**Product**
A self-driving indoor robot that carries liquid disinfectant and spreads it as dry fog along a mapped route.

**Who needs it and why**
- Public hospitals, schools and stations, which buy by tender. They disinfect rooms nightly with few staff.
- Their own technicians maintain it.

**Volume and price**
- 1,500 a year; a mid-priced product.

**Work**
- 12 litres carried; 1.5 litres an hour fogged, in droplets under 10 microns, over a strip 3 m wide.
- 0.8 m/s; 5 hours per charge, fogging 85% of the time.
- Full recharge within 8 hours.

**Size and mass**
- Turns round in a 700 mm aisle; at most 600 mm across and 950 mm high.
- At most 50 kg empty.
- Filled from a spouted can or hose, lifted no higher than 800 mm.

**Floors and safety**
- Ramps of 1 in 12; door sills of 8 mm.
- From full speed with a full tank, stops within 250 mm when power is lost, also on damp floors. Stays put on a ramp.
- Staff can push it aside when stopped.
- A 50 N push at 700 mm height must not tip it.
- Sees obstacles and stair edges in time to stop.

**Environment**
- Indoors. Mildly corrosive, water-based disinfectant settles on it and gets spilled on it.
- Spills and leaks must not reach live parts.

**Must fit**
- Existing charging stations: two flat contacts, each 72 x 15 mm, level, centred 170 and 209 mm above the floor; 29.4 V, 7 A; infrared beacon.
- 10 mm drain hose.
- Emergency stop button for the standard 22.3 mm hole.

**Service**
- Fogging parts come out for descaling with the outer covers on.

**Maker**
- A service-robot firm with assembly, electronics test, a machine shop and prototype printers. Outside suppliers cover sheet metal, castings, forgings, plastics, rubber, springs, tube, textiles and circuit boards.

# The design

**What the round asks of the machine**

I budget 44 kg empty, so 56 kg full, or 549 N. A 1 in 12 ramp takes 549 x 0.083 = 46 N, plus 11 N of rolling drag at 2%. Stopping from 0.8 m/s in 250 mm takes 0.64 / (2 x 0.25) = 1.3 m/s², or 72 N at the floor.

**Turning in the aisle**

1. *Round body, driven wheels on its centreline.* A 500 mm square has a 707 mm diagonal and jams in a 700 mm aisle. A 500 mm circle turns about its own axis; with the bumper it sweeps 518 mm.

2. *Battery low, liquid above the electronics.* A tank under the electronics would lower the weight, but filling spills would then pass the boards. I put the battery between the wheels, the boards over and behind it, then the deck, a drip tray and the tank. The price is a higher centre of gravity.

**Keeping the tyres loaded**

3. *Hub motors, direct drive.* Tyres of 170 mm at 90 rpm give 0.80 m/s. The ramp needs 57 x 0.085 / 2 = 2.4 N m per wheel against 5 rated and 12 peak. There is no reducer. The tyre is centred between its two bearings, so each takes about half the wheel load.

4. *Sprung wheels.* With wheels fixed to the plate and casters 166 mm ahead and 171 mm behind, the tyres would hang 166 x 171 / 337 x 0.083 = 7 mm clear at a ramp's foot. Each wheel therefore slides on two 12 mm guides, 15 mm down and 10 mm up. The tyre stands 45 mm outside the guides and the bushes' centres are 26 mm apart. At friction 0.15, 2 x 0.15 x 45 / 26 = 0.52, below 1, so the slide does not jam.

5. *Two spring stages.* Four coils of 2.2 N/mm, squeezed 19 mm, press with 167 N. With the wheel units' own weight that is about 245 N on the tyres. On a damp floor at friction 0.3 this brakes with only 73 N, which leaves nothing for the brakes' closing time. A polyurethane rod over each axle, about 90 N/mm, bears from ride height upward and raises the tyres' share to an estimated 72% of the weight. The coils alone follow the droop.

6. *One unsprung caster in front, two sprung behind.* On three unsprung casters the body could not sink onto the polyurethane rods, and most of the payload would bypass the tyres.

**Fog from a falling liquid level**

7. *An overflowing cup.* Ultrasonic discs make fine fog without a compressor, but need a steady depth. Twelve litres stand 177 mm deep in this tank, so an atomizer on its floor would see that whole change. A floating one would move away from the outlet and drag its cable. I hang an open cup from the lid and pump liquid up into it. Its weir holds 40 mm over the atomizer. At 2 L/min, 110 W warms the flow by only 0.8 K. A valve, open without current, empties the cup at shutdown.

8. *Air over the cup.* A sealed fan blows into the tank. A baffle under the lid ends 11 mm above the cup's rim, so the air sweeps over the cup's mouth before it rises through hood and riser to four spouts, which point to the diagonals and rise 32 degrees.

**Liquid that goes astray**

9. *Stray liquid is led past the boards.* The filler stands 23 mm above the well's floor. A gutter drains the well through a pipe outside tank and tray. An overflow pipe starts at about 14.7 litres, below the cup's weir. The drip tray has its own outlet. Both lead to the floor, as a wet floor is the lesser harm. But people slip on it, so both outlets must end in a catch tank, with a probe that halts the robot and sounds an alarm before it is full, and an overflow to the floor, so that a large leak can't back up to the boards. Its volume, its emptying, and room for it beside a battery that must grow too, are to be worked out.

**Seeing, touching, stopping**

10. *Spring-applied brakes.* Two of 5 N m give 10 / 0.085 = 118 N, or 2.1 m/s²: 152 mm. If they need 50 ms to close, that adds 40 mm. Two floor sensors look about 340 mm ahead of the front caster. A held button feeds the brakes from the battery, so that a stopped robot can be pushed.

11. *The bumper is for creeping only.* It moves 4 mm and its switches open after 0.5. If the brakes need 50 ms to close, the other 3.5 mm stop about 0.05 m/s. Laser scanner and cameras must act first. As people may cross its path, the scanner must be a safety-rated one that opens the contactor without the computer, with a shorter field for docking. It costs more, and as even small ones stand about 80 mm high against this one's 44, its room under the charging contacts is to be checked.

**Docking and energy**

12. *A notch in the skirt.* The lower contact, at 170 mm, lies below the skirt's 184 mm top, so the shoulder drops 24 mm there. Ideal diodes keep the exposed strips dead.

13. *A 25.2 V, 35 Ah pack.* 882 Wh / 175 W = 5.0 hours.

**Frame, covers and leads**

14. *Plates and posts.* A 5 mm base plate, 4 mm deck and 4 mm top ring, bolted to aluminium posts, need no welding jig. The wheel guides are held at both ends, between base and deck.

15. *Moulded ABS covers.* Thermoformed covers would need bonded bosses and much trimming. Skirt and cone are each one piece, without a side seam.

16. *Three keyed couplers* part the looms at mist module, cone and dock contacts. Wheel leads leave through the hollow axles with slack for the travel. Hatch leads pass beside the hinges.

**How the pieces are made**

- Frame, shelves and brackets: laser-cut steel, bent where needed.
- Carriers and guide blocks: milled, with both guide seats in one set-up so that their pitch holds.
- Covers, lid, cup, well and nozzle: injection moulded, with draft and even walls. Openings across the draw are formed by slides or drilled; the spouts' sockets are milled.
- Tank: rotomoulded HDPE, seamless. Its neck is then routed to height, because that process holds height poorly and the gasket's squeeze depends on it.
- Drip tray: thermoformed PP. Bumper rail: die-cast.
- Gaskets: die cut. Buffers and pipes: sawn.
- Bought: motors with brakes, casters, battery, driver, computer, sensors, atomizer, pump, valves, fan, hinges and couplers.

**Order of assembly and service**

1. Casters, bumper guides, scanner and tray on the base plate.
2. Guides, wheel units and springs; a free coil spring ends level with its guide, so no press is needed.
3. Battery guard, boards and shelves; then the deck.
4. Battery from below, behind its door; then skirt and bumper.
5. Drip tray, tank and top ring; then the cone with its hatch, the light ring and the rim.
6. Mist module, built on a bench, down through the rim; then well, riser and head.

For descaling, the head comes off by an eighth of a turn, then riser and well, and the module lifts out. The lid's 152 mm radius passes the cover lugs at 155.

**Check against the brief**

- Aisle and size: met; 518 mm swept against 700 and 600, 819 mm high against 950.
- Mass: 44 kg estimated, which leaves 6 kg for the larger pack, catch tank, safety-rated scanner, stronger brakes and atomizer; to be weighed.
- 12 litres: met, with overflow at about 14.7.
- Filling height: met with a hose; the rim is 698 mm high at most. One spout hangs about 145 mm over the mouth, which rules out an upended canister; pouring from a spouted can is to be tested.
- Fog rate: missed. The atomizer is rated at just 1.5 litres an hour, which leaves nothing for fog that settles in hood and spouts. A stronger one must replace it, rated for 1.5 litres plus that loss, once measured; it draws more power, so whether the cup and the 150 W converter still suit it is to be checked. Droplet size and 3 m width: to be tested.
- Speed: met; 0.80 m/s at 90 rpm, which on the ramp takes 2.4 x 9.4 = 23 W of each motor's 150.
- Ramp: drive on a dry floor and holding met; 2.4 N m of 5 rated, and brakes hold 118 N against 46. Its foot uses up to 7 mm of the 15 mm droop. At 7 mm the coils alone press: 4 x 2.2 x 12 = 106 N, or about 182 N with the wheel units' weight, so 57 N of drive asks for friction of 0.31. A damp floor gives 0.3, and the guides' friction takes part of the load: missed there until stronger coils are worked out. Rocking over the crest is to be tested.
- 8 mm sill: to be tested. A tyre carrying 198 N needs 198 x 0.036 = 7.1 N m, above rated but below peak, and friction of 0.47. From rest on a damp floor it would slip; a run-up must be worked out.
- Stop: about 190 mm calculated on a level, dry floor; damp floor to be tested. Down the ramp only 118 - 46 = 72 N are left: 250 mm, plus 40 for closing. That is missed, and calls for stronger brakes and the grip to match.
- Pushing aside when stopped: met, while the pack has charge; 11 N of drag with the button held. With a flat pack the brakes stay shut: missed until they get a hand release.
- 50 N push: tips at about 432 x 122 / 700 = 75 N empty, if the centre of gravity is on the axis; to be tested. It nods backward on the rear casters' springs.
- Obstacles and stair edges: missed where people cross the robot's path, until the scanner is a safety-rated one; the rest is to be tested.
- 5 hours: missed. The sum leaves only 882 - 875 = 7 Wh, while shutdown at 23 V keeps a larger reserve for the brakes. An aged pack falls further short. The pack must grow until an aged one still gives 175 x 5 = 875 Wh above 23 V, plus the stronger atomizer's share; its size is to be worked out, and costs weight, room and charging time.
- Recharge: 35 / 7 = 5 hours plus the taper; to be tested. For the larger pack, 8 hours at 7 A set a limit of 56 Ah, less what the taper and the robot's own draw in the dock cost. If ageing leaves 80%, the 875 Wh alone ask for 875 / 0.8 / 25.2 = 43 Ah; whether reserve and atomizer fit into the rest is to be checked.
- Contacts, drain hose and stop button: met in size and place. The contacts lie over 25 mm behind the bumper's face, so docking is to be tested, as are the two infrared receivers with the station's beacon.
- Spills: led away by design; leak test to come, as is resistance to the buyers' liquids. They still end on the floor, where people slip; that stays a miss until the catch tank is worked out.
- Descaling with covers on: met. A board change, however, needs covers, tank and tray off, and the deck too, except for control board and router under its window.
- Price: not costed; parts and moulds must be priced for 1,500 a year.

The model that follows has none of these changes yet. All hold up its release: scanner, catch tank, brakes and their hand release for people's safety, atomizer and pack for the fog rate and the 5 hours, coils and sill crossing for damp floors.

design.py (build123d, millimetres) builds the pieces and their assembly, and ends with product, the parts list, where each made piece names the folder of its shop programs. Its other words: bodies: what moves as one, the first standing still; joins: how the copies of a body hold; joints: a tree, each at 0 in the pose drawn; after: joints that move first; holds_by: the pair that keeps a setting, or hand, or load; loose: taken away before the rest moves; stops: copies that meet at the end of a range; followers: pushed along until they touch; rolls: how it runs on the floor; springs: their two ends; cables: drawn only; order: each copy with the way it comes from, and how far; show: about six seconds of the product at work; comes_out: pulls right out; along: threaded on before the wire is fixed; slings: cloth or cord fast to two bodies; bends: pressed aside as the other moves; carries: the load of its use; yearly: how many are made in a year; spec: the ratings, loads, sizes and flows of such a product; turn: leaves its place by turning; drives: what moves each axis; tools: tool points with their payload; tolerances: datums, sizes and fits that matter, by piece. Part 1 of 4:

FILE: design.py
"""Autonomous disinfection mist robot. The front is -y, the wheel axis is x, the floor is z = 0."""

import math
from functools import cache, partial

from build123d import *


# Covers. Bearings round the body count from the front toward +x.
WALL, SKIN, DRAFT = 3, 3.8, 0.6  # moulded wall, that of cone and hatch, least draft
SKIRT_R, SKIRT_Z, SHOULDER_Z, WAIST_Z = 250, 40, 167, 184
NOTCH_DROP, NOTCH_BEARINGS = 24, (20.5, 24)  # foot and head of the ramps beside the charging strips
EYE_BEARING, EYE_W, EYE_FLOOR, EYE_Z, EYE_D = 35, 19, 167, 177, 5.1  # pockets of the dock receivers
SHOULDER_BLEND, LIP_BLEND = 4, 1.5  # along shoulder and ramps; round the slot's lip
SEAL_W, SEAL_T = 4, 1.5  # lip seal from the skirt's edge to the cone
TAPE, TAPE_W = 3, 5  # foam tape in the gaps of hatch and well: thick, and wide round the well
FUSE_PORT, FUSE_PORT_Z = (76, 30), 143  # opening in the skirt's rear, behind the power board's fuses
SLOT_W, SLOT_H, SLOT_Z = 406, 38, 109  # scanner slot
SLOT_BACK, LINER, TRAY_PLAY = -138, 2.5, 1.9  # its back wall
TAB_BEARINGS, TAB_R, TAB_PAD_R, TAB_W, TAB_T = (-155, -110, -50, 50, 110, 155), 212, 208, 30, 2.5  # skirt to deck
CONE_R, LEAN, CONE_TOP = 229, 4, 617
CONE_FOOT, CONE_PLAY, FLANGE_R, LED_R, LED_WALL_H = 156, 1.9, 183, 185.5, 10
BAND_H = 7  # light ring
RIM_FRONT, RIM_REAR, RIM_RISE, RIM_BORE_R, RIM_LEAN = 683, 698, (-50, 120), 183.5, 5
WELL_FLOOR, WELL_FLOOR_R, WELL_KNEE, WELL_WALL, WELL_GAP = 603, 96, 640, 2.5, 2
GUTTER_BEARING, GUTTER_R, GUTTER_W, GUTTER_Z = -49, (70, 167), 13, 599  # it leads from the well's floor to its drain
PIPE, PIPE_TOP, PIPE_LEAN, PIPE_HOLE = (16, 13), 588, 2, 19  # the well's drain pipe, which leans out past tank and tray
LAMP_Y, LAMP_D, LAMP_Z, LAMP_TOP = -143, 62, 676, 706
LAMP_SCREW_X, LAMP_PLUG_Y = 24, 16
PORT_Z, SPEAKER_D = 584, 50
SPEAKER_FLOOR, SPEAKER_H, EYE_L = 196, 13, 12
SPEAKER_RING = (33, 29, 2.5)  # on the bezel's floor: outside, inside, high
PANEL_W, PANEL_FLOOR, BUTTON_X, BUTTON_L = 144, 188, 35, 30  # rear panel
RELEASE_X, RELEASE_D, RELEASE_L = 57, 12, 22  # its button that releases the brakes
VENT_W, VENT_H, VENT_ZS, LOUVRE = 90, 4, range(450, 545, 10), 4.5  # air intake at the rear, and how far its louvres stand out
STRIP_W, STRIP_H, STRIP_T, STRIP_ZS = 72, 15, 2, (170, 209)
STUD_X, STUD_L, PAD_T, BACKING_T = 22, 20, 1.5, 4
WASHER_T, NUT_H, EYE_T, EYE_REACH, WAVE_T = 0.8, 3.2, 0.8, 16, 0.5  # on a stud
BUMPER_X, BUMPER_H, BUMPER_Z, BUMPER_R, RUBBER = 171, 23, 65, 259, 2
BUMPER_TRAVEL, PLUNGER_X, PLUNGER_Y, PLUNGER_D, PLUNGER_L = 4, 110, -205, 8, 50
PLUNGER_SPAN, PLUNGER_LEG, PLUNGER_THREAD = 38, 4, 6.5  # over the legs of its guide, which are the bumper's stop
CLIP_AT = BUMPER_TRAVEL + PLUNGER_LEG + 1  # nose to clip
CLIP_GROOVE = (6, 0.75)  # DIN 6799
BUMPER_SPRING_D, BUMPER_WIRE, BUMPER_SPRING_FREE = 11, 0.7, 44
BUMPER_SPRING_L = PLUNGER_SPAN - 2 * PLUNGER_LEG - 1 - 0.7  # between the legs, less the bush's flange and the clip
TAIL_FLATS, TAIL_SLOT = (6, 17), (12, 6.4)  # across and long; their slot keeps the plunger from turning, and lets the bumper yaw
SWITCH_STROKE, PIN_OUT = 5, 5.5  # of a bumper switch, whose pin rests on the plunger's tail

# Hatch
HATCH_Z, HATCH_X, HATCH_CORNER, HATCH_GAP, HATCH_SWING = (239, 506), (141, 131), 15, 2, 100
JAMB = HATCH_GAP / 2 + 0.2  # from the middle of that gap to the cone's edge, with room for the seal's adhesive
HINGE_ZS, HINGE_L, HINGE_D = (287, 455), 22, 6.4
LEAF_W, LEAF_T, LEAF_HOLES = 29, 3, ((24, -6), (24, 6))
STRAP_W, STRAP_T, STRAP_TOP, STRAP_FOLD = 15, 1.2, 508, 306  # the hatch's stay
TIE_D, TIE_DROP = 10, 15  # clip for the hatch's leads, under its screw
LATCHES = ((-127, 254), (-118, 491))
LATCH_SEAT, LATCH_FOOT = 6, 9  # under the skin
SCOOP_TOP, SCOOP_WIDE, SCOOP_FOOT, ROOF_TILT = (41, 462), (69, 400), 370, 40
SCOOP_WINDOW, ROOF_MID = (70, 9), 13
POCKET_TOP, POCKET_IN, POCKET_OUT, POCKET_ROOF, RANGER_D = (93, 376), (70, 322), (112, 333), 26, 16
DEPTH_PANE, CAMERA_PANE, PANE_T, LENS_D = (74, 30, 352, -214), (64, 40, 282, -219.5), 2, 28  # wide, high, z, y
SENSOR_Y, SENSOR_BOSSES = -173, [(x, z) for x in (-90, 90) for z in (270, 430)]
DOWN_CAMERA, DEPTH_CAMERA, COLOUR_CAMERA = (76, 18, 14), (76, 24, 35), (38, 38, 30)
CAMERA_SCREW_X, CAMERA_SOCKET, RANGER_L, LENS_SHOULDER_D = 12, 7, 14, 32

# Nozzle
RISER_D, RISER_BAND, RISER_KNEE, HUB_Z, HUB_TOP, HUB_D = 58, 634, 650, 684, 764, (59, 64)
SPOUT_BEARINGS, SPOUT_RISE, SPOUT_Z, SPOUT_L = (45, 135, 225, 315), 32, 720, 175
SPOUT_FLAT, SPOUT_ROOT, SPOUT_TIP = 14, 23, 14  # straight between the round sides; height at the hub's axis and at the tip
SADDLE_W, SADDLE_T = 3.2, 2.5  # the flange by which a spout is welded on the hub
HUB_WALL, HUB_BORE, SPIGOT_H, ORING_Z, SPOUT_SOCKET = 2.5, 54, 18, 689, 19.5
BAYONET_R, BAYONET_Z, BAYONET_TURN = 24.2, 693, 45  # the riser's neck, and the turn that locks the head
CATCH_W, CATCH_Z, CATCH_PLAY = 14, (695, 698.3), 0.2  # the hub's two catches
RISER_FLANGE_D, RISER_SCREW_R, RISER_BEARINGS, GASKET = 96, 41, (-60, 60, 180), 1.6

# Frame
BASE_T, PLATE, DOOR_T, SHEET = 5, 4, 3, 2
BASE_R, BASE_Z, DECK_R, DECK_FRONT, DECK_TONGUE = 245, 38, 223, -160, (105, -194)
POST_D, BASE_POST_L, UPPER_POST_L, POST_THREAD = 16, 134, 369, 15
FRONT_POST, REAR_POST_Y, POST_NOTCH = (172, -100), 213, 73  # two more stand in notches of the rear casters' bridges
UPPER_POST_R, UPPER_BEARINGS, LUG_R, LUG_W = 180, (-120, -60, 60, 120), 168, 26
RING_R = (140, 162)
LOOM_HOLES, LOOM_D, COLLAR_H = {-1: (-140, 136), 1: (142, 136), 0: (80, -170)}, 32, 10  # left, right and hatch looms; the grommets stand up from the deck
CLIP_REACH, CLIP_MOUTH, CLIP_ZS, HATCH_CLIP_Z = 18, 6, (300, 460), 262
COUPLER_AT, DOCK_COUPLER = (172, 138), (-80, -170)  # sockets for mist module and cone on the top ring, and for the dock's leads on the deck
COUPLER_D, COUPLER_TAIL, COUPLER_THREAD, COUPLER_H = 20, 12, (4, 10), 28
DECK_WINDOW, DECK_WINDOW_Y = (136, 160), -17  # over control board and router
BASE_TOP = BASE_Z + BASE_T
DECK_Z = BASE_TOP + BASE_POST_L
DECK_TOP = DECK_Z + PLATE
RING_Z = DECK_TOP + UPPER_POST_L

# Wheels and suspension
WHEEL_D, WHEEL_W, TRACK, RIM_D = 170, 45, 380, 134
AXLE_D, AXLE_FLATS, AXLE_Z, AXLE_END = 15, 12, WHEEL_D / 2, -63
BRAKE_D, BRAKE_OUT, DISC_Z = 88, 48, (38, 41)  # the brake's bell on the outer side of a hub motor
GUIDE_D, GUIDE_X, GUIDE_Y, BUMP, DROOP = 12, 145, 42, 10, 15
CARRIER, CARRIER_Z, BUSH_D, BUSH_L, BUSH_FLANGE = (34, 120, 44), 70, 14, 20, (20, 1)
CHANNEL_W, CHANNEL_H, CLAMP, CLAMP_SCREW_Y, CLAMP_THREAD, KEY_HOLE = 54, 9.5, (34, 50, 5), 17, 13, 11
BLOCK, SEAT_D, SEAT_DEPTH, CORNER = (25, 110, 8), 12.05, 4, 5
SPRING_D, SPRING_WIRE, SPRING_COILS, BUFFER_D, BUFFER_BORE = 25, 2.2, 9, 17, 11.8
AXLE_GROOVE = (AXLE_D + 0.2, AXLE_Z + AXLE_FLATS / 2 - CARRIER_Z)
CARRIER_TOP = CARRIER_Z + CARRIER[2]
GUIDE_L = BASE_POST_L - 2 * (BLOCK[2] - SEAT_DEPTH)
SPRING_L = DECK_Z - BLOCK[2] - CARRIER_TOP
SPRING_FREE = SPRING_L + DROOP + SEAT_DEPTH  # with the carrier down, a free spring ends level with its guide
HELPER_D, HELPER_SEAT, HELPER_SQUEEZE = 25, 4, 0.3  # the springs' second stage, 90 N/mm: it bears at ride height, and puts the payload on the tyres
HELPER_L, HELPER_SEAT_D = HELPER_SEAT + SPRING_L + HELPER_SQUEEZE, HELPER_D - 0.5
BUMP_BUFFER_L = SPRING_L - BUMP - BUSH_FLANGE[1]
DROOP_BUFFER_L = CARRIER_Z - BASE_TOP - BLOCK[2] - DROOP - BUSH_FLANGE[1]

# Casters
CASTER_R, CASTER_WHEEL_D, CASTER_WHEEL_W, TRAIL = 186, 50, 26, 20
REAR_CASTER_R, REAR_CASTER_BEARING, CASTER_H, CASTER_HOLES, CASTER_WELL_D = 192, 142, 70, (46, 38), 96
REAR_CASTER_HOLES = (62, 44)  # outside the springs
CASTER_LIFT, CASTER_SPRING_X, CASTER_SPRING_ZS = 10, 21.2, (28, 60)  # the rear casters yield above 35 N, so that they can't unload the tyres
BRIDGE_SPAN, BRIDGE_L, BRIDGE_W, BRIDGE_FEET, BRIDGE_PADS = 96, 160, 60, (138, 36), (78, 40)

# Electrics
BATTERY, BATTERY_Y, FOAM = (180, 170, 94), -15, 2
GUARD_FLANGE, GUARD_SCREW_X, GUARD_TAB, GUARD_NOTCH_Z = 17, 70, (90, 86), 78
DOOR, DOOR_SCREW_X, BAY_W, BAY_END = (206, 212), 89, 84, 172  # the door covers the battery, and the bay for its plugs and the fuses
SHELF_Z, SHELF_RISE, SHELF_FRONT = CASTER_H + PLATE + 6, 45, 90
SHELF_CORNERS = ((155, SHELF_FRONT), (155, 172), (128, 196), (80, 208))
SHELF_FOOT = (92, 97)
SCANNER_Y, SCANNER_D, SCANNER_H, SCANNER_HOLES = -213, 62, 44, (40, 36)
ANGLE_Y, ANGLE_FOOT, BRACKET_W = SLOT_BACK + 12.5, 32, 36
HEAD_Z, HEAD_L, AHEAD_AT, AHEAD_DIP = 140, 26, 15, 22  # from each bracket's head a sensor sees the floor 340 before the caster
SIGHT_W, SIGHT_BACK = 22, -164  # the notches in the scanner tray's roof through which these two look
BUMP_SWITCH_Y, BUMP_SWITCH_L = PLUNGER_Y + PLUNGER_L + PIN_OUT, 40
EDGE_SENSORS, EDGE_EARS, EDGE_H = ((-60, 232), (60, 232), (180, 232)), 26, 14  # bearing and radius; between the screws; height
BOARD_T, BOARD_LIFT = 1.6, 6
BATTERY_Z = BASE_Z + FOAM
GUARD_TOP = BATTERY_Z + BATTERY[2] + FOAM + SHEET
LOWER_TOP = SHELF_Z + SHEET
UPPER_TOP = LOWER_TOP + SHELF_RISE + SHEET
# Each unit: its middle, the pattern of its screws, and its size
DRIVER_AT, DRIVER_HOLES, DRIVER = (0, 139), (140, 70), (128, 86, 31)
BOOSTER_AT, BOOSTER_HOLES, BOOSTER = (-138, 140), (0, 68), (44, 56, 28)
CONTACTOR_AT, CONTACTOR_HOLES, CONTACTOR = (138, 147), (0, 52), (36, 38, 36)
FUSE_AT, FUSE_HOLES, FUSE = (0, 144), (0, 42), (60, 30, 30)  # it hangs under the lower shelf, its fuses toward the door
COMPUTER_AT, COMPUTER_HOLES, COMPUTER = (-62, 145), (110, 66), (98, 82, 36)
POWER_AT, POWER_HOLES, POWER_BOARD = (68, 149), (110, 70), (120, 80)
POWER_TONGUE, TONGUE_HOLE = ((60, 54), (18, 76), (-52, 76)), (18, 51)  # it brings the fuses up to the skirt
BOARD_FUSES, BOARD_FUSE_Y = {"supply": -24, "release": -9, "charge": 6}, 44  # each holder's front pin; its cap is at the tongue's end
CONTROL_AT, CONTROL_HOLES, CONTROL_BOARD = (0, 15), (110, 70), (120, 80)
ROUTER_AT, ROUTER_HOLES, ROUTER = (0, -66), (92, 30), (80, 56, 18)
LAMP_BOARD_D = 56
POWER_SOCKETS = {"link": (-35, -30), "computer": (-12, -30), "router": (0, -30), "socket": (23, -30), "strips": (45, -30),
                 "hold": (14, -1), "release": (24, -1), "brakes": (35.5, -1),
                 "pump": (-42, 30), "valve": (-29, 30), "fan": (-15, 30), "lamp": (-1, 30), "ring": (12, 30), "coil": (25, 30), "stop": (36.5, 30),
                 "supply": (-43, 47), "switch": (-43, 59), "charge": (33, 53)}
SENSOR_ROW = ("bumper", "edge", "ahead", "dock", "ranger")
CONTROL_SOCKETS = {**{f"left {name}": (10 * k - 45, -30) for k, name in enumerate(SENSOR_ROW)},
                   **{f"right {name}": (10 * k + 5, -30) for k, name in enumerate(reversed(SENSOR_ROW))},
                   **{name: (11 * k - 45, 30) for k, name in enumerate(("gauge", "leak", "rear edge", "mist", "computer", "driver"))},
                   "link": (34, 30)}
LINK = ("+5V", "GND", "PUMP", "VALVE", "FAN", "LAMP", "RING", "COIL", "DOCKED", "TACH", "STOP", "VOLTS", "PLUGGED")  # between the two boards

# Mist module
TRAY_R, TRAY_H, TRAY_T = (143, 171.5), 20, 2
TABLE_D, TABLE_Y, REST_D, REST_R, REST_BEARINGS = 140, 30, 30, 120, (30, 100, 157)  # the tank stands on these; the rear two hold its sump
OUTLET_AT, OUTLET, OUTLET_Z = (-109, -60), (25, 20.4), 35  # the tray's pipe, down through deck and base plate
TANK_R, TANK_Z, TANK_SHOULDER, TANK_WALL, TANK_LEAN = 155, 200, 520, 4, 1
NECK_R, TANK_TOP, DOME_H, TANK_GASKET = 135, 547, 10, (10, 10)  # the neck is cut to height; foam, wide and thick
SUMP_W, SUMP_Y, SUMP_Z = 60, 102, 186  # it lets the drain's bore lie level with the floor
OVERFLOW, OVERFLOW_Z = (20, 16), (188, 420)  # the pipe ends over the tray's outlet, and runs from 14.7 litres
DRAIN_Y, DRAIN_Z, DRAIN_D, TAP_AT, TAP_BORE, BARB_REACH = 144, 209, 20.5, 97, 7, 23
DRAIN_THREAD, G_PITCH = 13.2, 1.337  # G1/4, ISO 228
LID_R, LID_Z, HOOD_R, BAFFLE_Z, SPIGOT_R = 152, RING_Z + PLATE, (64, 49), 475, 129.5
LID_SCREW_R, LID_BEARINGS = 146, (30, 90, 150, 210, 270, 340)  # one is out of step, so that the lid fits one way only
HOOD_TOP = WELL_FLOOR - WELL_WALL - GASKET
FILLER_AT, FILLER_D, FILLER_TOP, CAP_D = (100, 40), 46, 626, 60  # radius and bearing; the mouth stands on a pedestal, above what runs into the well
FILLER_FOOT, FILLER_NECK, FILLER_GASKET = 578, 620, 5  # the well's spout ends inside the lid's neck
STRAINER_Z, STRAINER_D, STRAINER_H = 612, 40, 70  # it hangs on a ledge in that spout
FAN_AT, FAN, FAN_H, FAN_HOLES, FILTER_H = (97, 90), 60, 25, (50, 50), 5
GLAND_R, GAUGE_BEARING, GAUGE_L, FLOAT_H, FLOAT_RISE = 108, 265, 345, 26, 190
CUP_R, CUP_H, CUP_WALL, CUP_DROP, WEIR = 80, 80, 2.5, 90, 10
CUP_EAR_R, CUP_BEARINGS, CUP_PORT_R, PORT_L = 90, (0, 120, 240), 65, 10
PUMP_BEARING, VALVE_BEARING, ATOMIZER_BEARING, WEIR_BEARING = 135, 170, 220, 330
ATOMIZER_D, ATOMIZER_H, ATOMIZER_POCKET, ATOMIZER_SCREW_X = 99, 27, 102, 30
LIFT_PIPE_L = 110
CUP_Z = LID_Z - CUP_DROP - CUP_H

M3, M4, M6 = 3.4, 4.5, 6.6  # clearance holes
PILOT, INSERT_HOLES = 2.8, {3: 4.05, 4: 5}  # for tapping screws of 3.5; for heat-set inserts, whose knurl stands 0.3 over this
UP, DOWN, FRONT, REAR, RIGHT, LEFT = (0, 0, 1), (0, 0, -1), (0, -1, 0), (0, 1, 0), (1, 0, 0), (-1, 0, 0)
ON_FLOOR = (Align.CENTER, Align.CENTER, Align.MIN)
CUT, KEEP, HAND = Mode.SUBTRACT, Mode.INTERSECT, ("left", "right")

# Cables. Each socket of a unit: the side that it is on, its place along that side, its height, and its size.
BEND, PLUG_DEPTH, OVER_LID = 3.6, 4, 600
SOCKET, POWER_PLUG = (7.5, 3), (12, 20)  # a power socket is drawn with its plug in it
BATTERY_PORTS = {"plus": (REAR, -12, 26, POWER_PLUG), "minus": (REAR, -12, 12, POWER_PLUG), "charge": (REAR, 20, 14, POWER_PLUG)}
FUSE_PORTS = {"plus": (RIGHT, 0, 8, POWER_PLUG), "minus": (RIGHT, 0, 22, POWER_PLUG), "main": (LEFT, 0, 10, POWER_PLUG),
              "return": (REAR, -22, 14, POWER_PLUG), "boards": (REAR, 22, 14, POWER_PLUG)}
CONTACTOR_PORTS = {"in": (FRONT, 10, 22, POWER_PLUG), "out": (LEFT, 10, 15, POWER_PLUG), "coil": (REAR, -11, 25)}
DRIVER_PORTS = {"left motor": (LEFT, -15, 9, POWER_PLUG), "right motor": (RIGHT, -15, 9, POWER_PLUG), "can": (LEFT, 3, 19), "brakes": (RIGHT, 3, 19),
                "plus": (REAR, 45, 15, POWER_PLUG), "minus": (REAR, 22, 15, POWER_PLUG),
                "onward plus": (REAR, -42, 21, POWER_PLUG), "onward minus": (REAR, -42, 8, POWER_PLUG)}
BOOSTER_PORTS = {"plus": (RIGHT, 19, 21, POWER_PLUG), "minus": (RIGHT, 19, 8, POWER_PLUG), "enable": (FRONT, 11, 20), "out": (FRONT, -11, 14)}
COMPUTER_PORTS = {name: (FRONT, 10 * k - 36, 12)
                  for k, name in enumerate(("network", "scanner", "colour", "depth", "floor", "can", "speaker", "supply"))}
ROUTER_PORTS = {"network": (LEFT, 0, 11), "supply": (RIGHT, 0, 11)}


# Geometry that the pieces share

def tan(degrees):
    return math.tan(math.radians(degrees))


def polar(r, bearing, z=0):
    return Vector(r * math.sin(math.radians(bearing)), -r * math.cos(math.radians(bearing)), z)


def pattern(pitch, middle=(0, 0)):
    """The corners of a rectangle of holes; two holes if one side is 0."""
    return sorted({(middle[0] + i * pitch[0] / 2, middle[1] + k * pitch[1] / 2) for i in (-1, 1) for k in (-1, 1)})


def facing(point, way):
    """The place at a point whose z runs that way."""
    return Plane(point, z_dir=way).location


def elevation(y):
    """The plane across the robot at y, with x to the right and z up; its normal points to the front."""
    return Plane.XZ.offset(-y)


def outline(plane, *corners):
    """A closed outline; a corner with a third number is rounded to that radius."""
    with BuildSketch(plane) as sketch:
        Polygon(*[corner[:2] for corner in corners], align=None)
        for u, v, radius in (corner for corner in corners if len(corner) == 3):
            fillet(sketch.vertices().sort_by_distance((u, v, 0))[0], radius)
    return sketch.sketch


def both_sides(*corners):
    """The right half of an outline, with its mirror image."""
    return [*corners, *[(-corner[0], *corner[1:]) for corner in reversed(corners) if corner[0]]]


def turned(*corners):
    """The solid that an outline of (r, z) sweeps about z."""
    with BuildPart() as part:
        revolve(outline(Plane.XZ, *corners), Axis.Z)
    return part.part


def vessel(corners, inset):
    """A full solid about z whose skin lies inset under the outline of (r, z)."""
    with BuildPart() as part:
        with BuildSketch(Plane.XZ):
            add(outline(Plane.XY, *both_sides(*corners)))
            if inset:
                offset(amount=-inset, kind=Kind.INTERSECTION)
            split(bisect_by=Plane.YZ)
        revolve(axis=Axis.Z)
    return part.part


def peg(d, length, point, way=UP, draft=0):
    """A round boss or hole from a point along a direction, narrowing by its draft."""
    with BuildPart(Plane(point, z_dir=way)) as part:
        if draft:
            Cone(d / 2, d / 2 - length * tan(draft), length, align=ON_FLOOR)
        else:
            Cylinder(d / 2, length, align=ON_FLOOR)
    return part.part


def oblong(w, h, z, start, end, draft=DRAFT):
    """An oblong at height z that runs inward from y = start to y = end, narrowing by its draft."""
    with BuildPart() as part:
        with BuildSketch(elevation(start)):
            with Locations((0, z)):
                SlotOverall(w, h) if w > h else Circle(h / 2)
        extrude(amount=start - end, taper=draft)
    return part.part


def bounded(middle, planes, grow=0):
    """The room round a point that planes shut in, each moved outward by grow."""
    with BuildPart() as part:
        with Locations(middle):
            Box(300, 150, 200)
        for plane in planes:
            outward = plane if (plane.origin - Vector(middle)).dot(plane.z_dir) > 0 else -plane
            split(bisect_by=outward.offset(grow), keep=Keep.BOTTOM)
    return part.part


def through(a, b, c):
    return Plane(a, z_dir=(b - a).cross(c - a))


def folded(plane, t, *corners):
    """The section of a bent sheet along the middle line through these corners; the inside radius is t."""
    with BuildSketch(plane) as section:
        with BuildLine():
            FilletPolyline(*corners, radius=1.5 * t)
        trace(line_width=t)
    return section.sketch


def tapped_bore(d, pitch, depth):
    """A blind tapped hole down from z = 0, with its core drill three pitches deeper."""
    core, drilled = (d - pitch) / 2, depth + 3 * pitch
    return turned((0, 0), (d / 2, 0), (d / 2, -depth), (core, -depth), (core, -drilled), (0, -drilled - core / tan(59)))


def cone_r(z):
    return CONE_R - (z - WAIST_Z) * tan(LEAN)


def on_cone(x, z):
    return Vector(x, -math.sqrt(cone_r(z) ** 2 - x ** 2), z)


@cache
def cone_body(inset=0):
    """The cone as a full solid, its skin moved inward by inset."""
    top = RIM_REAR + 10
    return turned((0, WAIST_Z), (CONE_R - inset, WAIST_Z), (cone_r(top) - inset, top), (0, top))


@cache
def under_rim(drop=0):
    """All that lies under the rim's top edge, which rises toward the rear."""
    (start, end), far = RIM_RISE, 2 * SKIRT_R
    low, high = RIM_FRONT - drop, RIM_REAR - drop
    middle = ((start + end) / 2, (low + high) / 2)
    with BuildPart() as part:
        with BuildSketch(Plane.YZ):
            with BuildLine():
                Polyline((start, low), (-far, low), (-far, 0), (far, 0), (far, high), (end, high))
                TangentArc((start, low), middle, tangent=(1, 0))
                TangentArc((end, high), middle, tangent=(-1, 0))
            make_face()
        extrude(amount=far, both=True)
    return part.part


def rim_bore_r(z):
    return RIM_BORE_R + (z - RIM_FRONT) * tan(RIM_LEAN)


def rim_bore(inset=0):
    """The rim's bore as a full solid, its skin moved inward by inset."""
    low, high = CONE_TOP, RIM_REAR + 5
    return turned((0, low), (rim_bore_r(low) - inset, low), (rim_bore_r(high) - inset, high), (0, high))


def on_pipe(z):
    """On the axis of the well's drain pipe."""
    return polar(GUTTER_R[1] + (PIPE_TOP - z) * tan(PIPE_LEAN), GUTTER_BEARING, z)


def skirt_r(z):
    return SKIRT_R - (z - SKIRT_Z) * tan(DRAFT)


def hatch_x(z):
    return HATCH_X[0] + (HATCH_X[1] - HATCH_X[0]) * (z - HATCH_Z[0]) / (HATCH_Z[1] - HATCH_Z[0])


def hinge_place(z):
    """On the hatch's axis: z along it, x toward the jamb, y inward."""
    low, high = (on_cone(hatch_x(h) + (HATCH_GAP - HINGE_D) / 2 - 0.3, h) for h in HINGE_ZS)
    axis = (high - low).normalized()
    point = low + (high - low) * ((z - HINGE_ZS[0]) / (HINGE_ZS[1] - HINGE_ZS[0]))
    return Plane(point, x_dir=Vector(REAR).cross(axis), z_dir=axis).location


def leaf_place(z, side):
    """A hinge's leaves stand apart by the draft of their lugs: side 1 on the jamb, -1 on the hatch."""
    return hinge_place(z) * Rot(Z=-side * DRAFT)


def roof_place(x, z):
    """In the middle of a pocket's roof, whose front edge passes (x, z): z points into the hatch, y down the roof."""
    edge = on_cone(x, z)
    return Pos(edge) * Rot(Z=math.degrees(math.asin(x / cone_r(z)))) * Rot(X=-ROOF_TILT) * Pos(Y=ROOF_MID)


SCOOP_ROOF = Pos(0, on_cone(*SCOOP_TOP).Y, SCOOP_TOP[1]) * Rot(X=-ROOF_TILT) * Pos(Y=ROOF_MID)
DOWN_CAMERA_BACK = SCOOP_ROOF * Pos(0, 2.5, SKIN + PANE_T + 0.3 + DOWN_CAMERA[2])
RANGER_PLACES = [roof_place(side * POCKET_TOP[0], POCKET_TOP[1]) for side in (-1, 1)]
SPOUT_PLACES = [Pos(Z=SPOUT_Z) * Rot(Z=bearing) * Rot(X=90 - SPOUT_RISE) for bearing in SPOUT_BEARINGS]
EYES = [facing(polar(CONE_R + 0.1, side * EYE_BEARING, EYE_Z), polar(1, side * EYE_BEARING)) for side in (-1, 1)]
DRAIN_PLACE = Pos(0, DRAIN_Y, DRAIN_Z) * Rot(X=-90 - TANK_LEAN)
CASTER_PLACES = [Pos(Y=-CASTER_R), *[Rot(Z=side * REAR_CASTER_BEARING) * Pos(Y=-REAR_CASTER_R) for side in (1, -1)]]
NOTCHED_POST = tuple((CASTER_PLACES[1] * Pos(-POST_NOTCH)).position)[:2]
BASE_POSTS = [(side * x, y) for x, y in (FRONT_POST, NOTCHED_POST) for side in (-1, 1)] + [(0, REAR_POST_Y)]
ANGLE_PLACES = [Pos(side * PLUNGER_X, ANGLE_Y, BASE_TOP) for side in (-1, 1)]
ANGLE_HEAD = Pos(0, SHEET / 2, HEAD_Z - BASE_TOP) * Rot(X=AHEAD_DIP - 90)  # at the knee: -y runs up the head, z out of its back
AHEAD_SEAT = ANGLE_HEAD * Pos(0, -AHEAD_AT, SHEET / 2)
AHEAD_PLACES = [place * AHEAD_SEAT for place in ANGLE_PLACES]
EDGE_PLACES = [Rot(Z=bearing) * Pos(0, -r, BASE_TOP) for bearing, r in EDGE_SENSORS]
SCANNER_PADS = pattern(BRIDGE_PADS, (0, -CASTER_R))
SHELF_PAD = (CASTER_PLACES[1] * Pos(BRIDGE_PADS[0] / 2, -BRIDGE_PADS[1] / 2)).position
SHELF_FEET = [(side * SHELF_FOOT[0], SHELF_FOOT[1]) for side in (-1, 1)]
SHELF_PADS = [(side * SHELF_PAD.X, SHELF_PAD.Y) for side in (-1, 1)]
GUIDES = pattern((2 * GUIDE_X, 2 * GUIDE_Y))
GUARD_HALF = BATTERY[1] / 2 + 0.5 + SHEET
GUARD_SCREWS, DOOR_SCREWS = (pattern((2 * x, 2 * GUARD_HALF + 21), (0, BATTERY_Y)) for x in (GUARD_SCREW_X, DOOR_SCREW_X))
AXLE_SCREWS = pattern((2 * GUIDE_X, 2 * CLAMP_SCREW_Y))
STRAP_AT, TIE_AT = (Vector(x, SENSOR_Y + SHEET, z) for x, z in SENSOR_BOSSES[1::2])
STRAP_HEAD = Vector(STRAP_AT.X, STRAP_AT.Y, STRAP_TOP)
PLUNGER_GUIDE_Y = PLUNGER_Y + BUMPER_TRAVEL + PLUNGER_SPAN / 2
PLUNGER_GUIDE_HOLES, ANGLE_HOLES = pattern((20, 0)), pattern((20, 0), (0, 22))
LOWER_UNITS = [(DRIVER_HOLES, DRIVER_AT), (BOOSTER_HOLES, BOOSTER_AT), (CONTACTOR_HOLES, CONTACTOR_AT)]
LOWER_SCREWS = [hole for unit in LOWER_UNITS for hole in pattern(*unit)]
FUSE_SCREWS, FUSE_PLACE = pattern(FUSE_HOLES, FUSE_AT), Pos(*FUSE_AT, SHELF_Z - BOARD_LIFT) * Rot(Y=180)
GUARD_STANDOFFS = pattern(CONTROL_HOLES, CONTROL_AT) + pattern(ROUTER_HOLES, ROUTER_AT)
FAN_SCREWS = pattern(FAN_HOLES, tuple(polar(*FAN_AT))[:2])
GLAND_BEARINGS = (PUMP_BEARING, VALVE_BEARING, ATOMIZER_BEARING)
STRIP_PLACES = [Pos(0, -CONE_R - (WAIST_Z - STRIP_ZS[0]) * tan(DRAFT), STRIP_ZS[0]) * Rot(X=90 - DRAFT),
                Pos(on_cone(0, STRIP_ZS[1])) * Rot(X=90 - LEAN)]
PROBE_PLACE = Rot(Z=-145) * Pos(0, -186, DECK_TOP)
POWER_SCREWS = [*pattern(POWER_HOLES, POWER_AT), (POWER_AT[0] + TONGUE_HOLE[0], POWER_AT[1] + TONGUE_HOLE[1])]
PIPE_PLACE = facing(on_pipe(PIPE_TOP), on_pipe(PIPE_TOP) - on_pipe(0))
PIPE_IN_BASE, PIPE_IN_DECK, PIPE_IN_RING = on_pipe(BASE_Z + BASE_T / 2), on_pipe(DECK_Z + PLATE / 2), on_pipe(RING_Z + PLATE / 2)
COUPLERS = [*[Pos(polar(COUPLER_AT[0], side * COUPLER_AT[1], RING_Z + PLATE)) for side in (-1, 1)], Pos(*DOCK_COUPLER, DECK_TOP)]


# Covers, drawn about the robot's own axis

@cache
def skirt_body(inset=0):
    """The skirt as a full solid, its skin moved inward by inset."""
    shoulder = skirt_r(SHOULDER_Z)
    waist = shoulder - (WAIST_Z - SHOULDER_Z)
    (foot, head), knee = NOTCH_BEARINGS, inset * tan(22.5)
    ramps = [through(polar(shoulder, side * foot, SHOULDER_Z - NOTCH_DROP), polar(waist, side * foot, WAIST_Z - NOTCH_DROP),
                     polar(shoulder, side * head, SHOULDER_Z)) for side in (-1, 1)]
    top, slope = WAIST_Z - NOTCH_DROP - inset, shoulder + SHOULDER_Z - NOTCH_DROP - inset * math.sqrt(2)
    with BuildPart() as notch:
        add(turned((265, slope - 265), (slope - top, top), (220, top), (200, 195), (265, 195)))
        add(bounded((0, -230, WAIST_Z), ramps, inset), mode=KEEP)
    with BuildPart() as eye:
        with BuildSketch(Plane.XY.offset(WAIST_Z + 5)):
            with Locations((0, -240)):
                Rectangle(EYE_W + 2 * inset + 1.5, 40)
        extrude(amount=EYE_FLOOR - inset - WAIST_Z - 5, taper=3)
    with BuildPart() as body:
        add(turned((0, 0), (skirt_r(0) - inset, 0), (shoulder - inset, SHOULDER_Z - knee), (waist - knee, WAIST_Z - inset), (0, WAIST_Z - inset)))
        add(notch.part, mode=CUT)
        wall = body.faces().filter_by(GeomType.CONE).sort_by(SortBy.AREA)[-1]
        fillet([edge for edge in wall.edges() if edge.bounding_box().min.Z > SLOT_Z], SHOULDER_BLEND - inset)
        for side in (-1, 1):
            add(eye.part.rotate(Axis.Z, side * EYE_BEARING), mode=CUT)
    return body.part


def slot_prism(grow=0):
    return oblong(SLOT_W + 2 * grow, SLOT_H + 2 * grow, SLOT_Z, -SKIRT_R - 5, SLOT_BACK + 10)


def slot_room(grow=0):
    """The scanner's slot, shut behind by a wall that runs into roof and floor."""
    half, back = SLOT_H / 2 - 0.5 + grow, SLOT_BACK + grow
    with BuildPart() as room:
        extrude(outline(Plane.YZ, (-SKIRT_R - 9, SLOT_Z - half - 5), (back, SLOT_Z - half, 13 + grow), (back, SLOT_Z + half, 13 + grow),
                        (-SKIRT_R - 9, SLOT_Z + half + 5)), SLOT_W, both=True)
        add(slot_prism(grow), mode=KEEP)
    return room.part


def bumper_ports():
    return [peg(20, 50, (side * PLUNGER_X, -SKIRT_R, BUMPER_Z), REAR, DRAFT) for side in (-1, 1)]


def fuse_port(grow=0):
    """In the skirt's rear, grown all round."""
    (wide, high), x = FUSE_PORT, POWER_AT[0] + BOARD_FUSES["release"]
    return oblong(wide + 2 * grow, high + 2 * grow, FUSE_PORT_Z, -SKIRT_R - 5, -SKIRT_R + 35).rotate(Axis.Z, 180).moved(Pos(x))


def round_skirt(inset):
    """The skirt's wall alone as a full solid, its skin moved inward by inset."""
    return peg(2 * (skirt_r(0) - inset), WAIST_Z, (0, 0, 0), UP, DRAFT)


def make_skirt():
    with BuildPart() as skirt:
        add(skirt_body())
        add(skirt_body(WALL), mode=CUT)
        split(bisect_by=Plane.XY.offset(SKIRT_Z))
        add(peg(2 * (CONE_R + CONE_PLAY + 0.3), 40, (0, 0, WAIST_Z + 1), DOWN, DRAFT), mode=CUT)
        with BuildPart():  # tabs that lie on the deck
            with BuildSketch(Plane.XY.offset(DECK_TOP)):
                with Locations(*[Rot(Z=bearing) * Pos(Y=-TAB_R) for bearing in TAB_BEARINGS]):
                    Rectangle(TAB_W - 4, SKIRT_R - TAB_R, align=(Align.CENTER, Align.MAX))
            extrude(amount=TAB_T)
            add(skirt_body(0.3), mode=KEEP)
        for bearing in TAB_BEARINGS:
            add(peg(TAB_W, WAIST_Z - DECK_TOP, polar(TAB_PAD_R, bearing, DECK_TOP)))
            add(peg(5.5, WAIST_Z - DECK_TOP, polar(TAB_R, bearing, DECK_TOP)), mode=CUT)
        add(slot_prism(), mode=CUT)
        skin = skirt.faces().filter_by(GeomType.CONE).sort_by(SortBy.AREA)[-1]
        fillet(skin.inner_wires()[0].edges(), LIP_BLEND)
        add([*bumper_ports(), fuse_port()], mode=CUT)
    return skirt.part


def make_fuse_cover():
    """A soft plug, pulled out by its brim; its bead springs out behind the skirt's wall."""
    with BuildPart() as bead:
        add(fuse_port(0.8))
        add(round_skirt(WALL + 0.1), mode=KEEP)
    with BuildPart() as brim:
        add(fuse_port(3))
        add(round_skirt(0), mode=CUT)
    with BuildPart() as hollow:
        add(fuse_port(-2))
        add(round_skirt(0), mode=KEEP)
    with BuildPart() as cover:
        add([fuse_port(), bead.part, brim.part])
        add(round_skirt(-2), mode=KEEP)
        add([round_skirt(WALL + 2), hollow.part], mode=CUT)
    return cover.part


def make_waist_seal():
    """Stuck along the skirt's edge, through notch and pockets; its lip presses on the cone, and sheds what runs down it."""
    with BuildPart() as seal:
        add(skirt_body(-SEAL_T))
        add(skirt_body(), mode=CUT)
        add(tube(2 * (CONE_R - 0.3 + SEAL_W), 2 * (CONE_R - 0.3), SHOULDER_Z).moved(Pos(Z=SLOT_Z)), mode=KEEP)
    return seal.part


def scanner_notch():
    half, back = SCANNER_D / 2 + 0.5, SCANNER_Y + SCANNER_D / 2 + 0.5
    with BuildPart() as notch:
        extrude(outline(Plane.XY.offset(SLOT_Z - SLOT_H), *both_sides((half + 4, -SKIRT_R - 5), (half, back, 12))), SLOT_H)
    return notch.part


def sight_notches():
    """In the slot's roof, open to its front edge, so that the whole beam of each forward floor sensor passes."""
    with BuildPart() as notch:
        extrude(outline(Plane.XY.offset(SLOT_Z), *both_sides((SIGHT_W / 2 + 5, -SKIRT_R - 5), (SIGHT_W / 2, SIGHT_BACK, 8))), SLOT_H)
    return [notch.part.moved(Pos(X=side * PLUNGER_X)) for side in (-1, 1)]


def tray_limit():
    """Just inside the skirt."""
    return peg(2 * (skirt_r(SLOT_Z - 2 * SLOT_H) - WALL - TRAY_PLAY), 4 * SLOT_H, (0, 0, SLOT_Z - 2 * SLOT_H), UP, DRAFT)


def make_scanner_tray():
    with BuildPart() as tray:
        add(slot_room(LINER))
        add(slot_room(), mode=CUT)
        add(tray_limit(), mode=KEEP)
        add(scanner_notch(), mode=CUT)
        add(sight_notches(), mode=CUT)
        for side in (-1, 1):  # screw bosses
            add(peg(7.5, ANGLE_Y - SLOT_BACK - 1, (side * PLUNGER_X, SLOT_BACK + 1, SLOT_Z), REAR, DRAFT))
            add(peg(PILOT, 10.5, (side * PLUNGER_X, ANGLE_Y, SLOT_Z), FRONT), mode=CUT)
    return tray.part


def hatch_prism(grow):
    """The hatch's outline, grown all round, run inward with the draft of its edge."""
    (low, high), more = HATCH_Z, grow + 0.6
    corners = both_sides((HATCH_X[0] + more, low - more, HATCH_CORNER + more), (HATCH_X[1] + more, high + more, HATCH_CORNER + more))
    with BuildPart() as prism:
        extrude(outline(elevation(-CONE_R), *corners), -100, taper=DRAFT)
    return prism.part


def port_hole(width):
    return oblong(width - 6, SPEAKER_D - 6, PORT_Z, -CONE_R + 20, -CONE_R + 50)


def lugs(z, outer):
    """The tongues by which cone and rim are screwed to the frame."""
    with BuildSketch(Plane.XY.offset(z)) as tongues:
        with Locations(*[Rot(Z=bearing) * Pos(Y=-LUG_R) for bearing in UPPER_BEARINGS]):
            Circle(LUG_W / 2)
            Rectangle(LUG_W, outer - LUG_R, align=(Align.CENTER, Align.MAX))
            Circle(2.5, mode=CUT)
    return tongues.sketch


def tab_notch(bearing):
    with BuildPart() as notch:
        extrude(outline(elevation(-CONE_R - 6), *both_sides((TAB_W / 2 + 2.5, CONE_FOOT - 1), (TAB_W / 2 + 0.7, WAIST_Z - 0.1))), -14)
    return notch.part.rotate(Axis.Z, bearing)


def front_openings():
    studs = [peg(5.5, 12, (side * STUD_X, -CONE_R - 2, z), REAR) for side in (-1, 1) for z in STRIP_ZS]
    return [hatch_prism(JAMB), *studs]


def rear_openings():
    vents = [oblong(VENT_W, VENT_H, z, -cone_r(z) - 2, -cone_r(z) + 12) for z in VENT_ZS]
    drain = peg(18, 12, (0, -CONE_R - 2, DRAIN_Z - 1.5), REAR, DRAFT)
    return [opening.rotate(Axis.Z, 180) for opening in (port_hole(PANEL_W), *vents, drain)]


def louvre_field(grow=0):
    """The part of the cone's rear that has the louvres; grown, it takes in what they overhang."""
    half, low, high = VENT_W / 2 + 2 + grow, VENT_ZS[0] - VENT_H - grow - bool(grow) * LOUVRE / tan(LEAN), VENT_ZS[-1] + 2 * VENT_H + grow
    with BuildPart() as field:
        extrude(outline(elevation(CONE_R - 45), *both_sides((half, low), (half, high))), -45, taper=DRAFT if not grow else -DRAFT)
    return field.part


def louvres():
    """A brow over each vent sheds what falls on the cone or runs down it."""
    with BuildPart() as brows:
        for z in VENT_ZS:
            r, under = cone_r(z), z + VENT_H / 2 + 0.2
            add(turned((r - 2, under), (r + LOUVRE, under + 0.2), (r + LOUVRE - 0.1, under + 1.2), (r - 2, under + 3.5)))
        add(louvre_field(), mode=KEEP)
    return brows.part


def moulded_cone():
    foot, under = CONE_R + (WAIST_Z - CONE_FOOT) * tan(DRAFT), CONE_TOP - WALL
    with BuildPart() as cone:
        add(turned((foot, CONE_FOOT), (CONE_R, WAIST_Z), (cone_r(CONE_TOP), CONE_TOP),
                   (LED_R, CONE_TOP), (LED_R - 0.1, CONE_TOP + LED_WALL_H), (FLANGE_R + 0.15, CONE_TOP + LED_WALL_H),  # wall for the LED strip
                   (FLANGE_R, under), (cone_r(under) - SKIN, under), (CONE_R - SKIN, WAIST_Z), (foot - SKIN, CONE_FOOT)).rotate(Axis.Z, 90))
        extrude(lugs(under, FLANGE_R + 2), WALL)
        add(front_openings(), mode=CUT)
        add(port_hole(SPEAKER_D).rotate(Axis.Z, 90), mode=CUT)
        add(rear_openings(), mode=CUT)
        add(louvres())
        add(peg(5, WALL, polar(LED_R + 4.5, 150, under)), mode=CUT)  # for the LED strip's lead
        for bearing in TAB_BEARINGS:
            add(tab_notch(bearing), mode=CUT)
    return cone.part


def make_cone():
    with BuildPart() as cone:
        add(moulded_cone())
        with Locations(*EYES):
            Hole(EYE_D / 2, 2 * SKIN)
    return cone.part


def make_light_ring():
    top = CONE_TOP + BAND_H
    spigot = cone_r(top + 3) - WALL - 0.3
    with BuildPart() as ring:
        revolve(outline(Plane.XZ, (cone_r(CONE_TOP), CONE_TOP), (cone_r(top), top), (spigot + 0.2, top), (spigot, top + 3), (spigot - 2, top + 3),
                        (spigot - 1.9, top - 2.5), (cone_r(top) - WALL, top - 2.8), (cone_r(CONE_TOP) - WALL, CONE_TOP)), Axis.Z)
    return ring.part


def make_rim():
    low, high = CONE_TOP, RIM_REAR + 5
    with BuildPart() as room:
        add(cone_body(WALL))
        add(under_rim(WALL), mode=KEEP)
    with BuildPart() as straps:  # down to the lugs
        for bearing in UPPER_BEARINGS:
            extrude(outline(Plane.XZ, *both_sides((LUG_W / 2, low), (LUG_W / 2 + 4, high))).rotate(Axis.Z, bearing), SKIRT_R)
        add(turned((LUG_R, low), (rim_bore_r(low) + WALL, low), (rim_bore_r(high) + WALL, high), (LUG_R, high)), mode=KEEP)
        add(under_rim(1), mode=KEEP)
    with BuildPart() as land:  # for the well's seal
        add(rim_bore(-2.2))
        add(under_rim(1), mode=KEEP)
        add(under_rim(TAPE_W + 1), mode=CUT)
    with BuildPart() as rim:
        add(cone_body())
        split(bisect_by=Plane.XY.offset(CONE_TOP + BAND_H))
        add(under_rim(), mode=KEEP)
        fillet([edge for edge in rim.faces().filter_by(GeomType.CONE).edges() if edge.bounding_box().min.Z > RIM_FRONT - 1], 2.5)
        add(room.part, mode=CUT)
        add(straps.part)
        add(land.part)
        add(rim_bore(), mode=CUT)
        extrude(lugs(CONE_TOP, rim_bore_r(low) + 1.5), WALL)
    return rim.part


def make_well_seal():
    """Stuck round the rim's bore, level with its top; the well squeezes it by a third."""
    with BuildPart() as seal:
        add(rim_bore())
        add(under_rim(0.2), mode=KEEP)
        add([rim_bore(TAPE), under_rim(TAPE_W + 0.2)], mode=CUT)
    return seal.part


@cache
def well_body(inset=0):
    """The well as a full solid, with its gutter and with the pedestals of lamp and filler standing into it; its skin moved inward by inset."""
    under, top = WELL_FLOOR - WELL_WALL, RIM_REAR + 20
    with BuildPart() as pedestal:
        with BuildSketch(Plane.XY.offset(under - 5)):
            with Locations((0, LAMP_Y - 30)):
                SlotCenterToCenter(60, LAMP_D + 8 + 2 * inset, rotation=90)
        extrude(amount=LAMP_Z - WELL_WALL + inset - under + 5, taper=3)
    with BuildPart() as gutter:
        with BuildSketch(Plane.XY.offset(GUTTER_Z - WELL_WALL + inset)):
            with Locations(Rot(Z=GUTTER_BEARING) * Pos(Y=-sum(GUTTER_R) / 2)):
                SlotCenterToCenter(GUTTER_R[1] - GUTTER_R[0], GUTTER_W + 2 * (WELL_WALL - inset), rotation=90)
        extrude(amount=RIM_FRONT - GUTTER_Z, taper=-1)
    with BuildPart() as body:
        add(vessel([(WELL_FLOOR_R, under), (rim_bore_r(WELL_KNEE) - WELL_GAP, WELL_KNEE, 50), (rim_bore_r(top) - WELL_GAP, top)], inset))
        add(gutter.part)
        add(pedestal.part, mode=CUT)
        add(peg(CAP_D + 5 + 2 * inset, FILLER_TOP - GUTTER_Z + WELL_WALL, polar(*FILLER_AT, FILLER_TOP - WELL_WALL + inset), DOWN, -2), mode=CUT)
    return body.part

def well_bores():
    """Of the filler, with the strainer's ledge, and of the drain."""
    mouth, drain = polar(*FILLER_AT, FILLER_TOP), on_pipe(PIPE_TOP)
    return [peg(FILLER_D, FILLER_TOP - STRAINER_Z, mouth, DOWN, DRAFT), peg(STRAINER_D + 1.5, FILLER_TOP - FILLER_FOOT, mouth, DOWN, DRAFT),
            peg(8.4, GUTTER_Z - PIPE_TOP + 8, (drain.X, drain.Y, GUTTER_Z), DOWN, DRAFT)]


def make_well():
    with BuildPart() as well:
        add(well_body())
        add(well_body(WELL_WALL), mode=CUT)
        add(under_rim(), mode=KEEP)
        for d, foot in ((FILLER_D + 5, STRAINER_Z - 2), (STRAINER_D + 6.5, FILLER_FOOT)):  # spout into the lid's neck
            add(peg(d, FILLER_TOP - 1 - foot, polar(*FILLER_AT, FILLER_TOP - 1), DOWN, DRAFT))
        add(peg(PIPE[1] - 0.4, GUTTER_Z - PIPE_TOP + 7, polar(GUTTER_R[1], GUTTER_BEARING, GUTTER_Z - 1), DOWN, 3))  # spigot into the drain pipe
        add(well_bores(), mode=CUT)
        with BuildSketch(Plane.XY.offset(WELL_FLOOR)):
            Circle(HUB_BORE / 2)
            with Locations(*[polar(RISER_SCREW_R, bearing) for bearing in RISER_BEARINGS]):
                Circle(M4 / 2)
        extrude(amount=-WELL_WALL, mode=CUT)
        with BuildSketch(Plane.XY.offset(LAMP_Z)):
            with Locations(*pattern((2 * LAMP_SCREW_X, 0), (0, LAMP_Y))):
                Circle(M3 / 2)
            with Locations((0, LAMP_Y + LAMP_PLUG_Y)):
                Circle(7)
        extrude(amount=-WELL_WALL, mode=CUT)
    return well.part


def make_drain_pipe():
    """Its top is at z = 0."""
    with BuildPart() as pipe:
        with BuildSketch():
            Circle(PIPE[0] / 2)
            Circle(PIPE[1] / 2, mode=CUT)
        extrude(amount=OUTLET_Z - PIPE_TOP)
    return pipe.part


def make_lamp_lens():
    high, r = LAMP_TOP - LAMP_Z, LAMP_D / 2
    profile = [(r + 0.1, -10), (r - 0.5, high, 9)]
    with BuildPart() as lens:
        add(vessel(profile, 0))
        add(vessel(profile, 2), mode=CUT)
        split(bisect_by=Plane.XY.offset(1))
        with BuildPart():  # bosses
            for side in (-1, 1):
                add(peg(6.4, high - BOARD_T, (side * LAMP_SCREW_X, 0, high), DOWN, DRAFT))
            add(vessel(profile, 1), mode=KEEP)
        for side in (-1, 1):
            add(peg(2.5, high - 6, (side * LAMP_SCREW_X, 0, BOARD_T), UP, DRAFT), mode=CUT)
    return lens.part


def inlay_hollow(width, floor):
    return oblong(width - 11, SPEAKER_D - 11, PORT_Z, -CONE_R + 20, -floor)


def inlay(width, floor):
    """A sunk panel with a thin flange that lies on the cone; drawn facing the front."""
    start = -CONE_R + 20
    with BuildPart() as panel:
        add(oblong(width, SPEAKER_D, PORT_Z, start, start + 30))
        add(cone_body(-0.05), mode=CUT)
        add(oblong(width - 6.6, SPEAKER_D - 6.6, PORT_Z, start, -floor + LINER))
        add(cone_body(-1.3), mode=KEEP)
        add(inlay_hollow(width, floor), mode=CUT)
    return panel.part


def make_speaker_bezel():
    with BuildPart() as bezel:
        add(inlay(SPEAKER_D, SPEAKER_FLOOR))
        outside, inside, high = SPEAKER_RING
        add(peg(outside, high, (0, -SPEAKER_FLOOR, PORT_Z), FRONT, 3))
        add(peg(inside, high, (0, -SPEAKER_FLOOR, PORT_Z), FRONT, -3), mode=CUT)
        with BuildSketch(elevation(-SPEAKER_FLOOR)):
            with Locations((0, PORT_Z)):
                for ring in range(3):  # sound holes
                    with PolarLocations(6 * ring, max(6 * ring, 1)):
                        Circle(1.2)
        extrude(amount=-LINER, mode=CUT)
    return bezel.part


def make_rear_panel():
    with BuildPart() as panel:
        add(inlay(PANEL_W, PANEL_FLOOR))
        with BuildSketch(elevation(-PANEL_FLOOR)):
            with Locations((0, PORT_Z)):
                Circle(22.3 / 2)  # IEC 60947-5-1 mounting hole
            with Locations(*pattern((2 * BUTTON_X, 0), (0, PORT_Z))):
                Circle(16.2 / 2)
            with Locations((-RELEASE_X, PORT_Z)):
                Circle(RELEASE_D / 2 + 0.1)
        extrude(amount=-LINER, mode=CUT)
    return panel.part


# Hatch

def scoop_room(grow):
    top, wide, foot = on_cone(*SCOOP_TOP), on_cone(*SCOOP_WIDE), on_cone(0, SCOOP_FOOT)
    deep = (SCOOP_ROOF * Pos(SCOOP_TOP[0] - 3, ROOF_MID + 3)).position
    other = lambda point: Vector(-point.X, point.Y, point.Z)
    planes = [Plane(SCOOP_ROOF), through(foot, wide, other(wide)), through(top, wide, deep), through(*map(other, (top, wide, deep)))]
    return bounded(on_cone(0, SCOOP_WIDE[1] + 20), planes, grow)


def pocket_room(grow):
    inner, outer, roof = on_cone(*POCKET_IN), on_cone(*POCKET_OUT), RANGER_PLACES[1]
    deep = (roof * Pos(Y=POCKET_ROOF - ROOF_MID)).position
    planes = [Plane(roof), through(inner, outer, deep), Plane(inner, z_dir=(-1, tan(2), 0)), Plane(outer, z_dir=(1, tan(2), tan(4)))]
    return bounded(on_cone(POCKET_TOP[0], POCKET_OUT[1] + 20), planes, grow)


@cache
def hatch_body(inset=0):
    """The cone with the hatch's hollows, its skin moved inward by inset."""
    with BuildPart() as body:
        add(cone_body(inset))
        add(scoop_room(inset), mode=CUT)
        add(pocket_room(inset), mode=CUT)
        add(pocket_room(inset).mirror(Plane.YZ), mode=CUT)
        for w, h, z, y in (DEPTH_PANE, CAMERA_PANE):
            more = 1 + 1.6 * inset
            add(oblong(w + more, h + more, z, y - 10, y + PANE_T + 0.1 + 0.7 * inset), mode=CUT)
    return body.part


def hinge_lug(z, side):
    """The wall under a hinge leaf: side 1 on the jamb, -1 on the hatch."""
    with BuildPart() as lug:
        shape = both_sides((HINGE_L / 2 + 12.5, -8), (HINGE_L / 2 + 9, LEAF_W + 1, 2))
        extrude(outline(Plane(leaf_place(z, side) * Pos(side * (HINGE_D / 2 + WALL)) * Rot(Y=90)), *shape), WALL, both=True)
        split(bisect_by=Plane(leaf_place(z, side) * Pos(side * (HINGE_D / 2 + WALL - 0.03),
                                                        LEAF_HOLES[0][0]) * Rot(Z=2 * side * DRAFT) * Rot(Y=-side * 90)))
        add(cone_body(SKIN + 0.1 if side > 0 else 0), mode=KEEP)
    return lug.part


def leaf_holes(side):
    """Where the screws of the hinges enter their lugs; z points out of the lug."""
    return [leaf_place(z, side) * Pos(side * (HINGE_D / 2 + WALL), y, along) * Rot(Y=side * 90) for z in HINGE_ZS for y, along in LEAF_HOLES]


def hatch_windows():
    y, z = SCOOP_ROOF.position.Y, SCOOP_ROOF.position.Z
    return [oblong(SCOOP_WINDOW[0] + 0.7, SCOOP_WINDOW[1] + 0.7, z, y - 8, y + 12, 3),
            *[oblong(w - 7, h - 7, z, y, y + 6) for w, h, z, y in (DEPTH_PANE, CAMERA_PANE)]]


def latch_pockets(d, depth):
    return [peg(d, 15, on_cone(x, z) + Vector(0, depth, 0), FRONT, -DRAFT) for x, z in LATCHES]


def moulded_hatch():
    with BuildPart() as hatch:
        add(hatch_body())
        add(hatch_body(SKIN), mode=CUT)
        add(hatch_prism(-HATCH_GAP / 2), mode=KEEP)
        add(hatch_windows(), mode=CUT)
        for z in HINGE_ZS:
            with Locations(hinge_place(z).position + Vector(3, 0, 0)):
                Box(13.4, 16, HINGE_L + 2, mode=CUT)
            add(hinge_lug(z, -1))
        with BuildPart():  # bosses
            for x, z in SENSOR_BOSSES:
                add(peg(7, 40, (x, SENSOR_Y, z), FRONT, -DRAFT))
            add(latch_pockets(10.5, LATCH_FOOT))
            add(cone_body(1), mode=KEEP)
        for x, z in SENSOR_BOSSES:
            add(peg(PILOT + 0.1, SENSOR_Y - on_cone(x, z).Y - 3.5, (x, SENSOR_Y, z), FRONT, DRAFT), mode=CUT)
        add(latch_pockets(6.4, LATCH_SEAT), mode=CUT)
        for x, z in LATCHES:
            add(peg(M3, 12, on_cone(x, z), REAR), mode=CUT)
    return hatch.part


def make_hatch():
    with BuildPart() as hatch:
        add(moulded_hatch())
        with Locations(*RANGER_PLACES):
            add(peg(RANGER_D, SKIN + 0.4, (0, 0, -0.2)), mode=CUT)
        with Locations(*leaf_holes(-1)):
            Hole(M3 / 2, WALL + 1)
    return hatch.part


@cache
def hatch_seals():
    """Stuck on the edge of the cone's opening, and squeezed by over a quarter: a short length between the hinges, and a long one round the rest."""
    with BuildPart() as seals:
        add(hatch_prism(JAMB))
        add(cone_body(0.8), mode=KEEP)
        add([hatch_prism(JAMB - TAPE), cone_body(SKIN)], mode=CUT)
        with Locations(*[hinge_place(z).position for z in HINGE_ZS]):
            Box(20, 30, HINGE_L + 1, mode=CUT)
    return seals.solids().sort_by(SortBy.VOLUME)


def frame_holes():
    """For the inserts, and for the strap's screw."""
    inserts = [peg(INSERT_HOLES[3], 9, on_cone(x, z) + Vector(0, LATCH_FOOT, 0), REAR, DRAFT) for x, z in LATCHES]
    return [*inserts, peg(PILOT, 14, STRAP_HEAD, FRONT)]


def moulded_hatch_frame():
    (low, high), ledge = HATCH_Z, 9
    right = lambda z, by: (hatch_x(z) + by, z)
    left = lambda z, by: (-hatch_x(z) + by, z)
    with BuildPart() as frame:
        add(cone_body(SKIN + 0.1))
        add(cone_body(SKIN + 0.1 + LINER), mode=CUT)
        add(hatch_prism(11), mode=KEEP)
        extrude(outline(elevation(-CONE_R), right(low - 2, 2.2), right(high + 2, 2.2), right(high + 2, -18), right(high - ledge, -22),
                        left(high - ledge, 32), left(high - 32, 26), left(high - 44, ledge), left(low + 44, ledge), left(low + 32, 26),
                        left(low + ledge, 32),
                        right(low + ledge, -22), right(low - 2, -18)), -100, taper=DRAFT, mode=CUT)
        for z in HINGE_ZS:
            add(hinge_lug(z, 1))
        with BuildPart():
            for x, z in LATCHES:
                foot = on_cone(x, z) + Vector(0, LATCH_FOOT, 0)
                add(peg(16, 20, foot + Vector(0, LINER, 0), FRONT, -DRAFT))
                add(peg(9, 9, foot, REAR, DRAFT))
            add(peg(8, 20, STRAP_HEAD, FRONT, -DRAFT))
            add(cone_body(SKIN + 0.1), mode=KEEP)
        add(latch_pockets(11.5, LATCH_FOOT), mode=CUT)
        add(frame_holes(), mode=CUT)
    return frame.part


def make_hatch_frame():
    with BuildPart() as frame:
        add(moulded_hatch_frame())
        with Locations(*leaf_holes(1)):
            Hole(M3 / 2, WALL + 1)
    return frame.part


def make_depth_window():
    with BuildPart() as pane:
        with BuildSketch():
            SlotOverall(*DEPTH_PANE[:2])
        extrude(amount=PANE_T)
    return pane.part
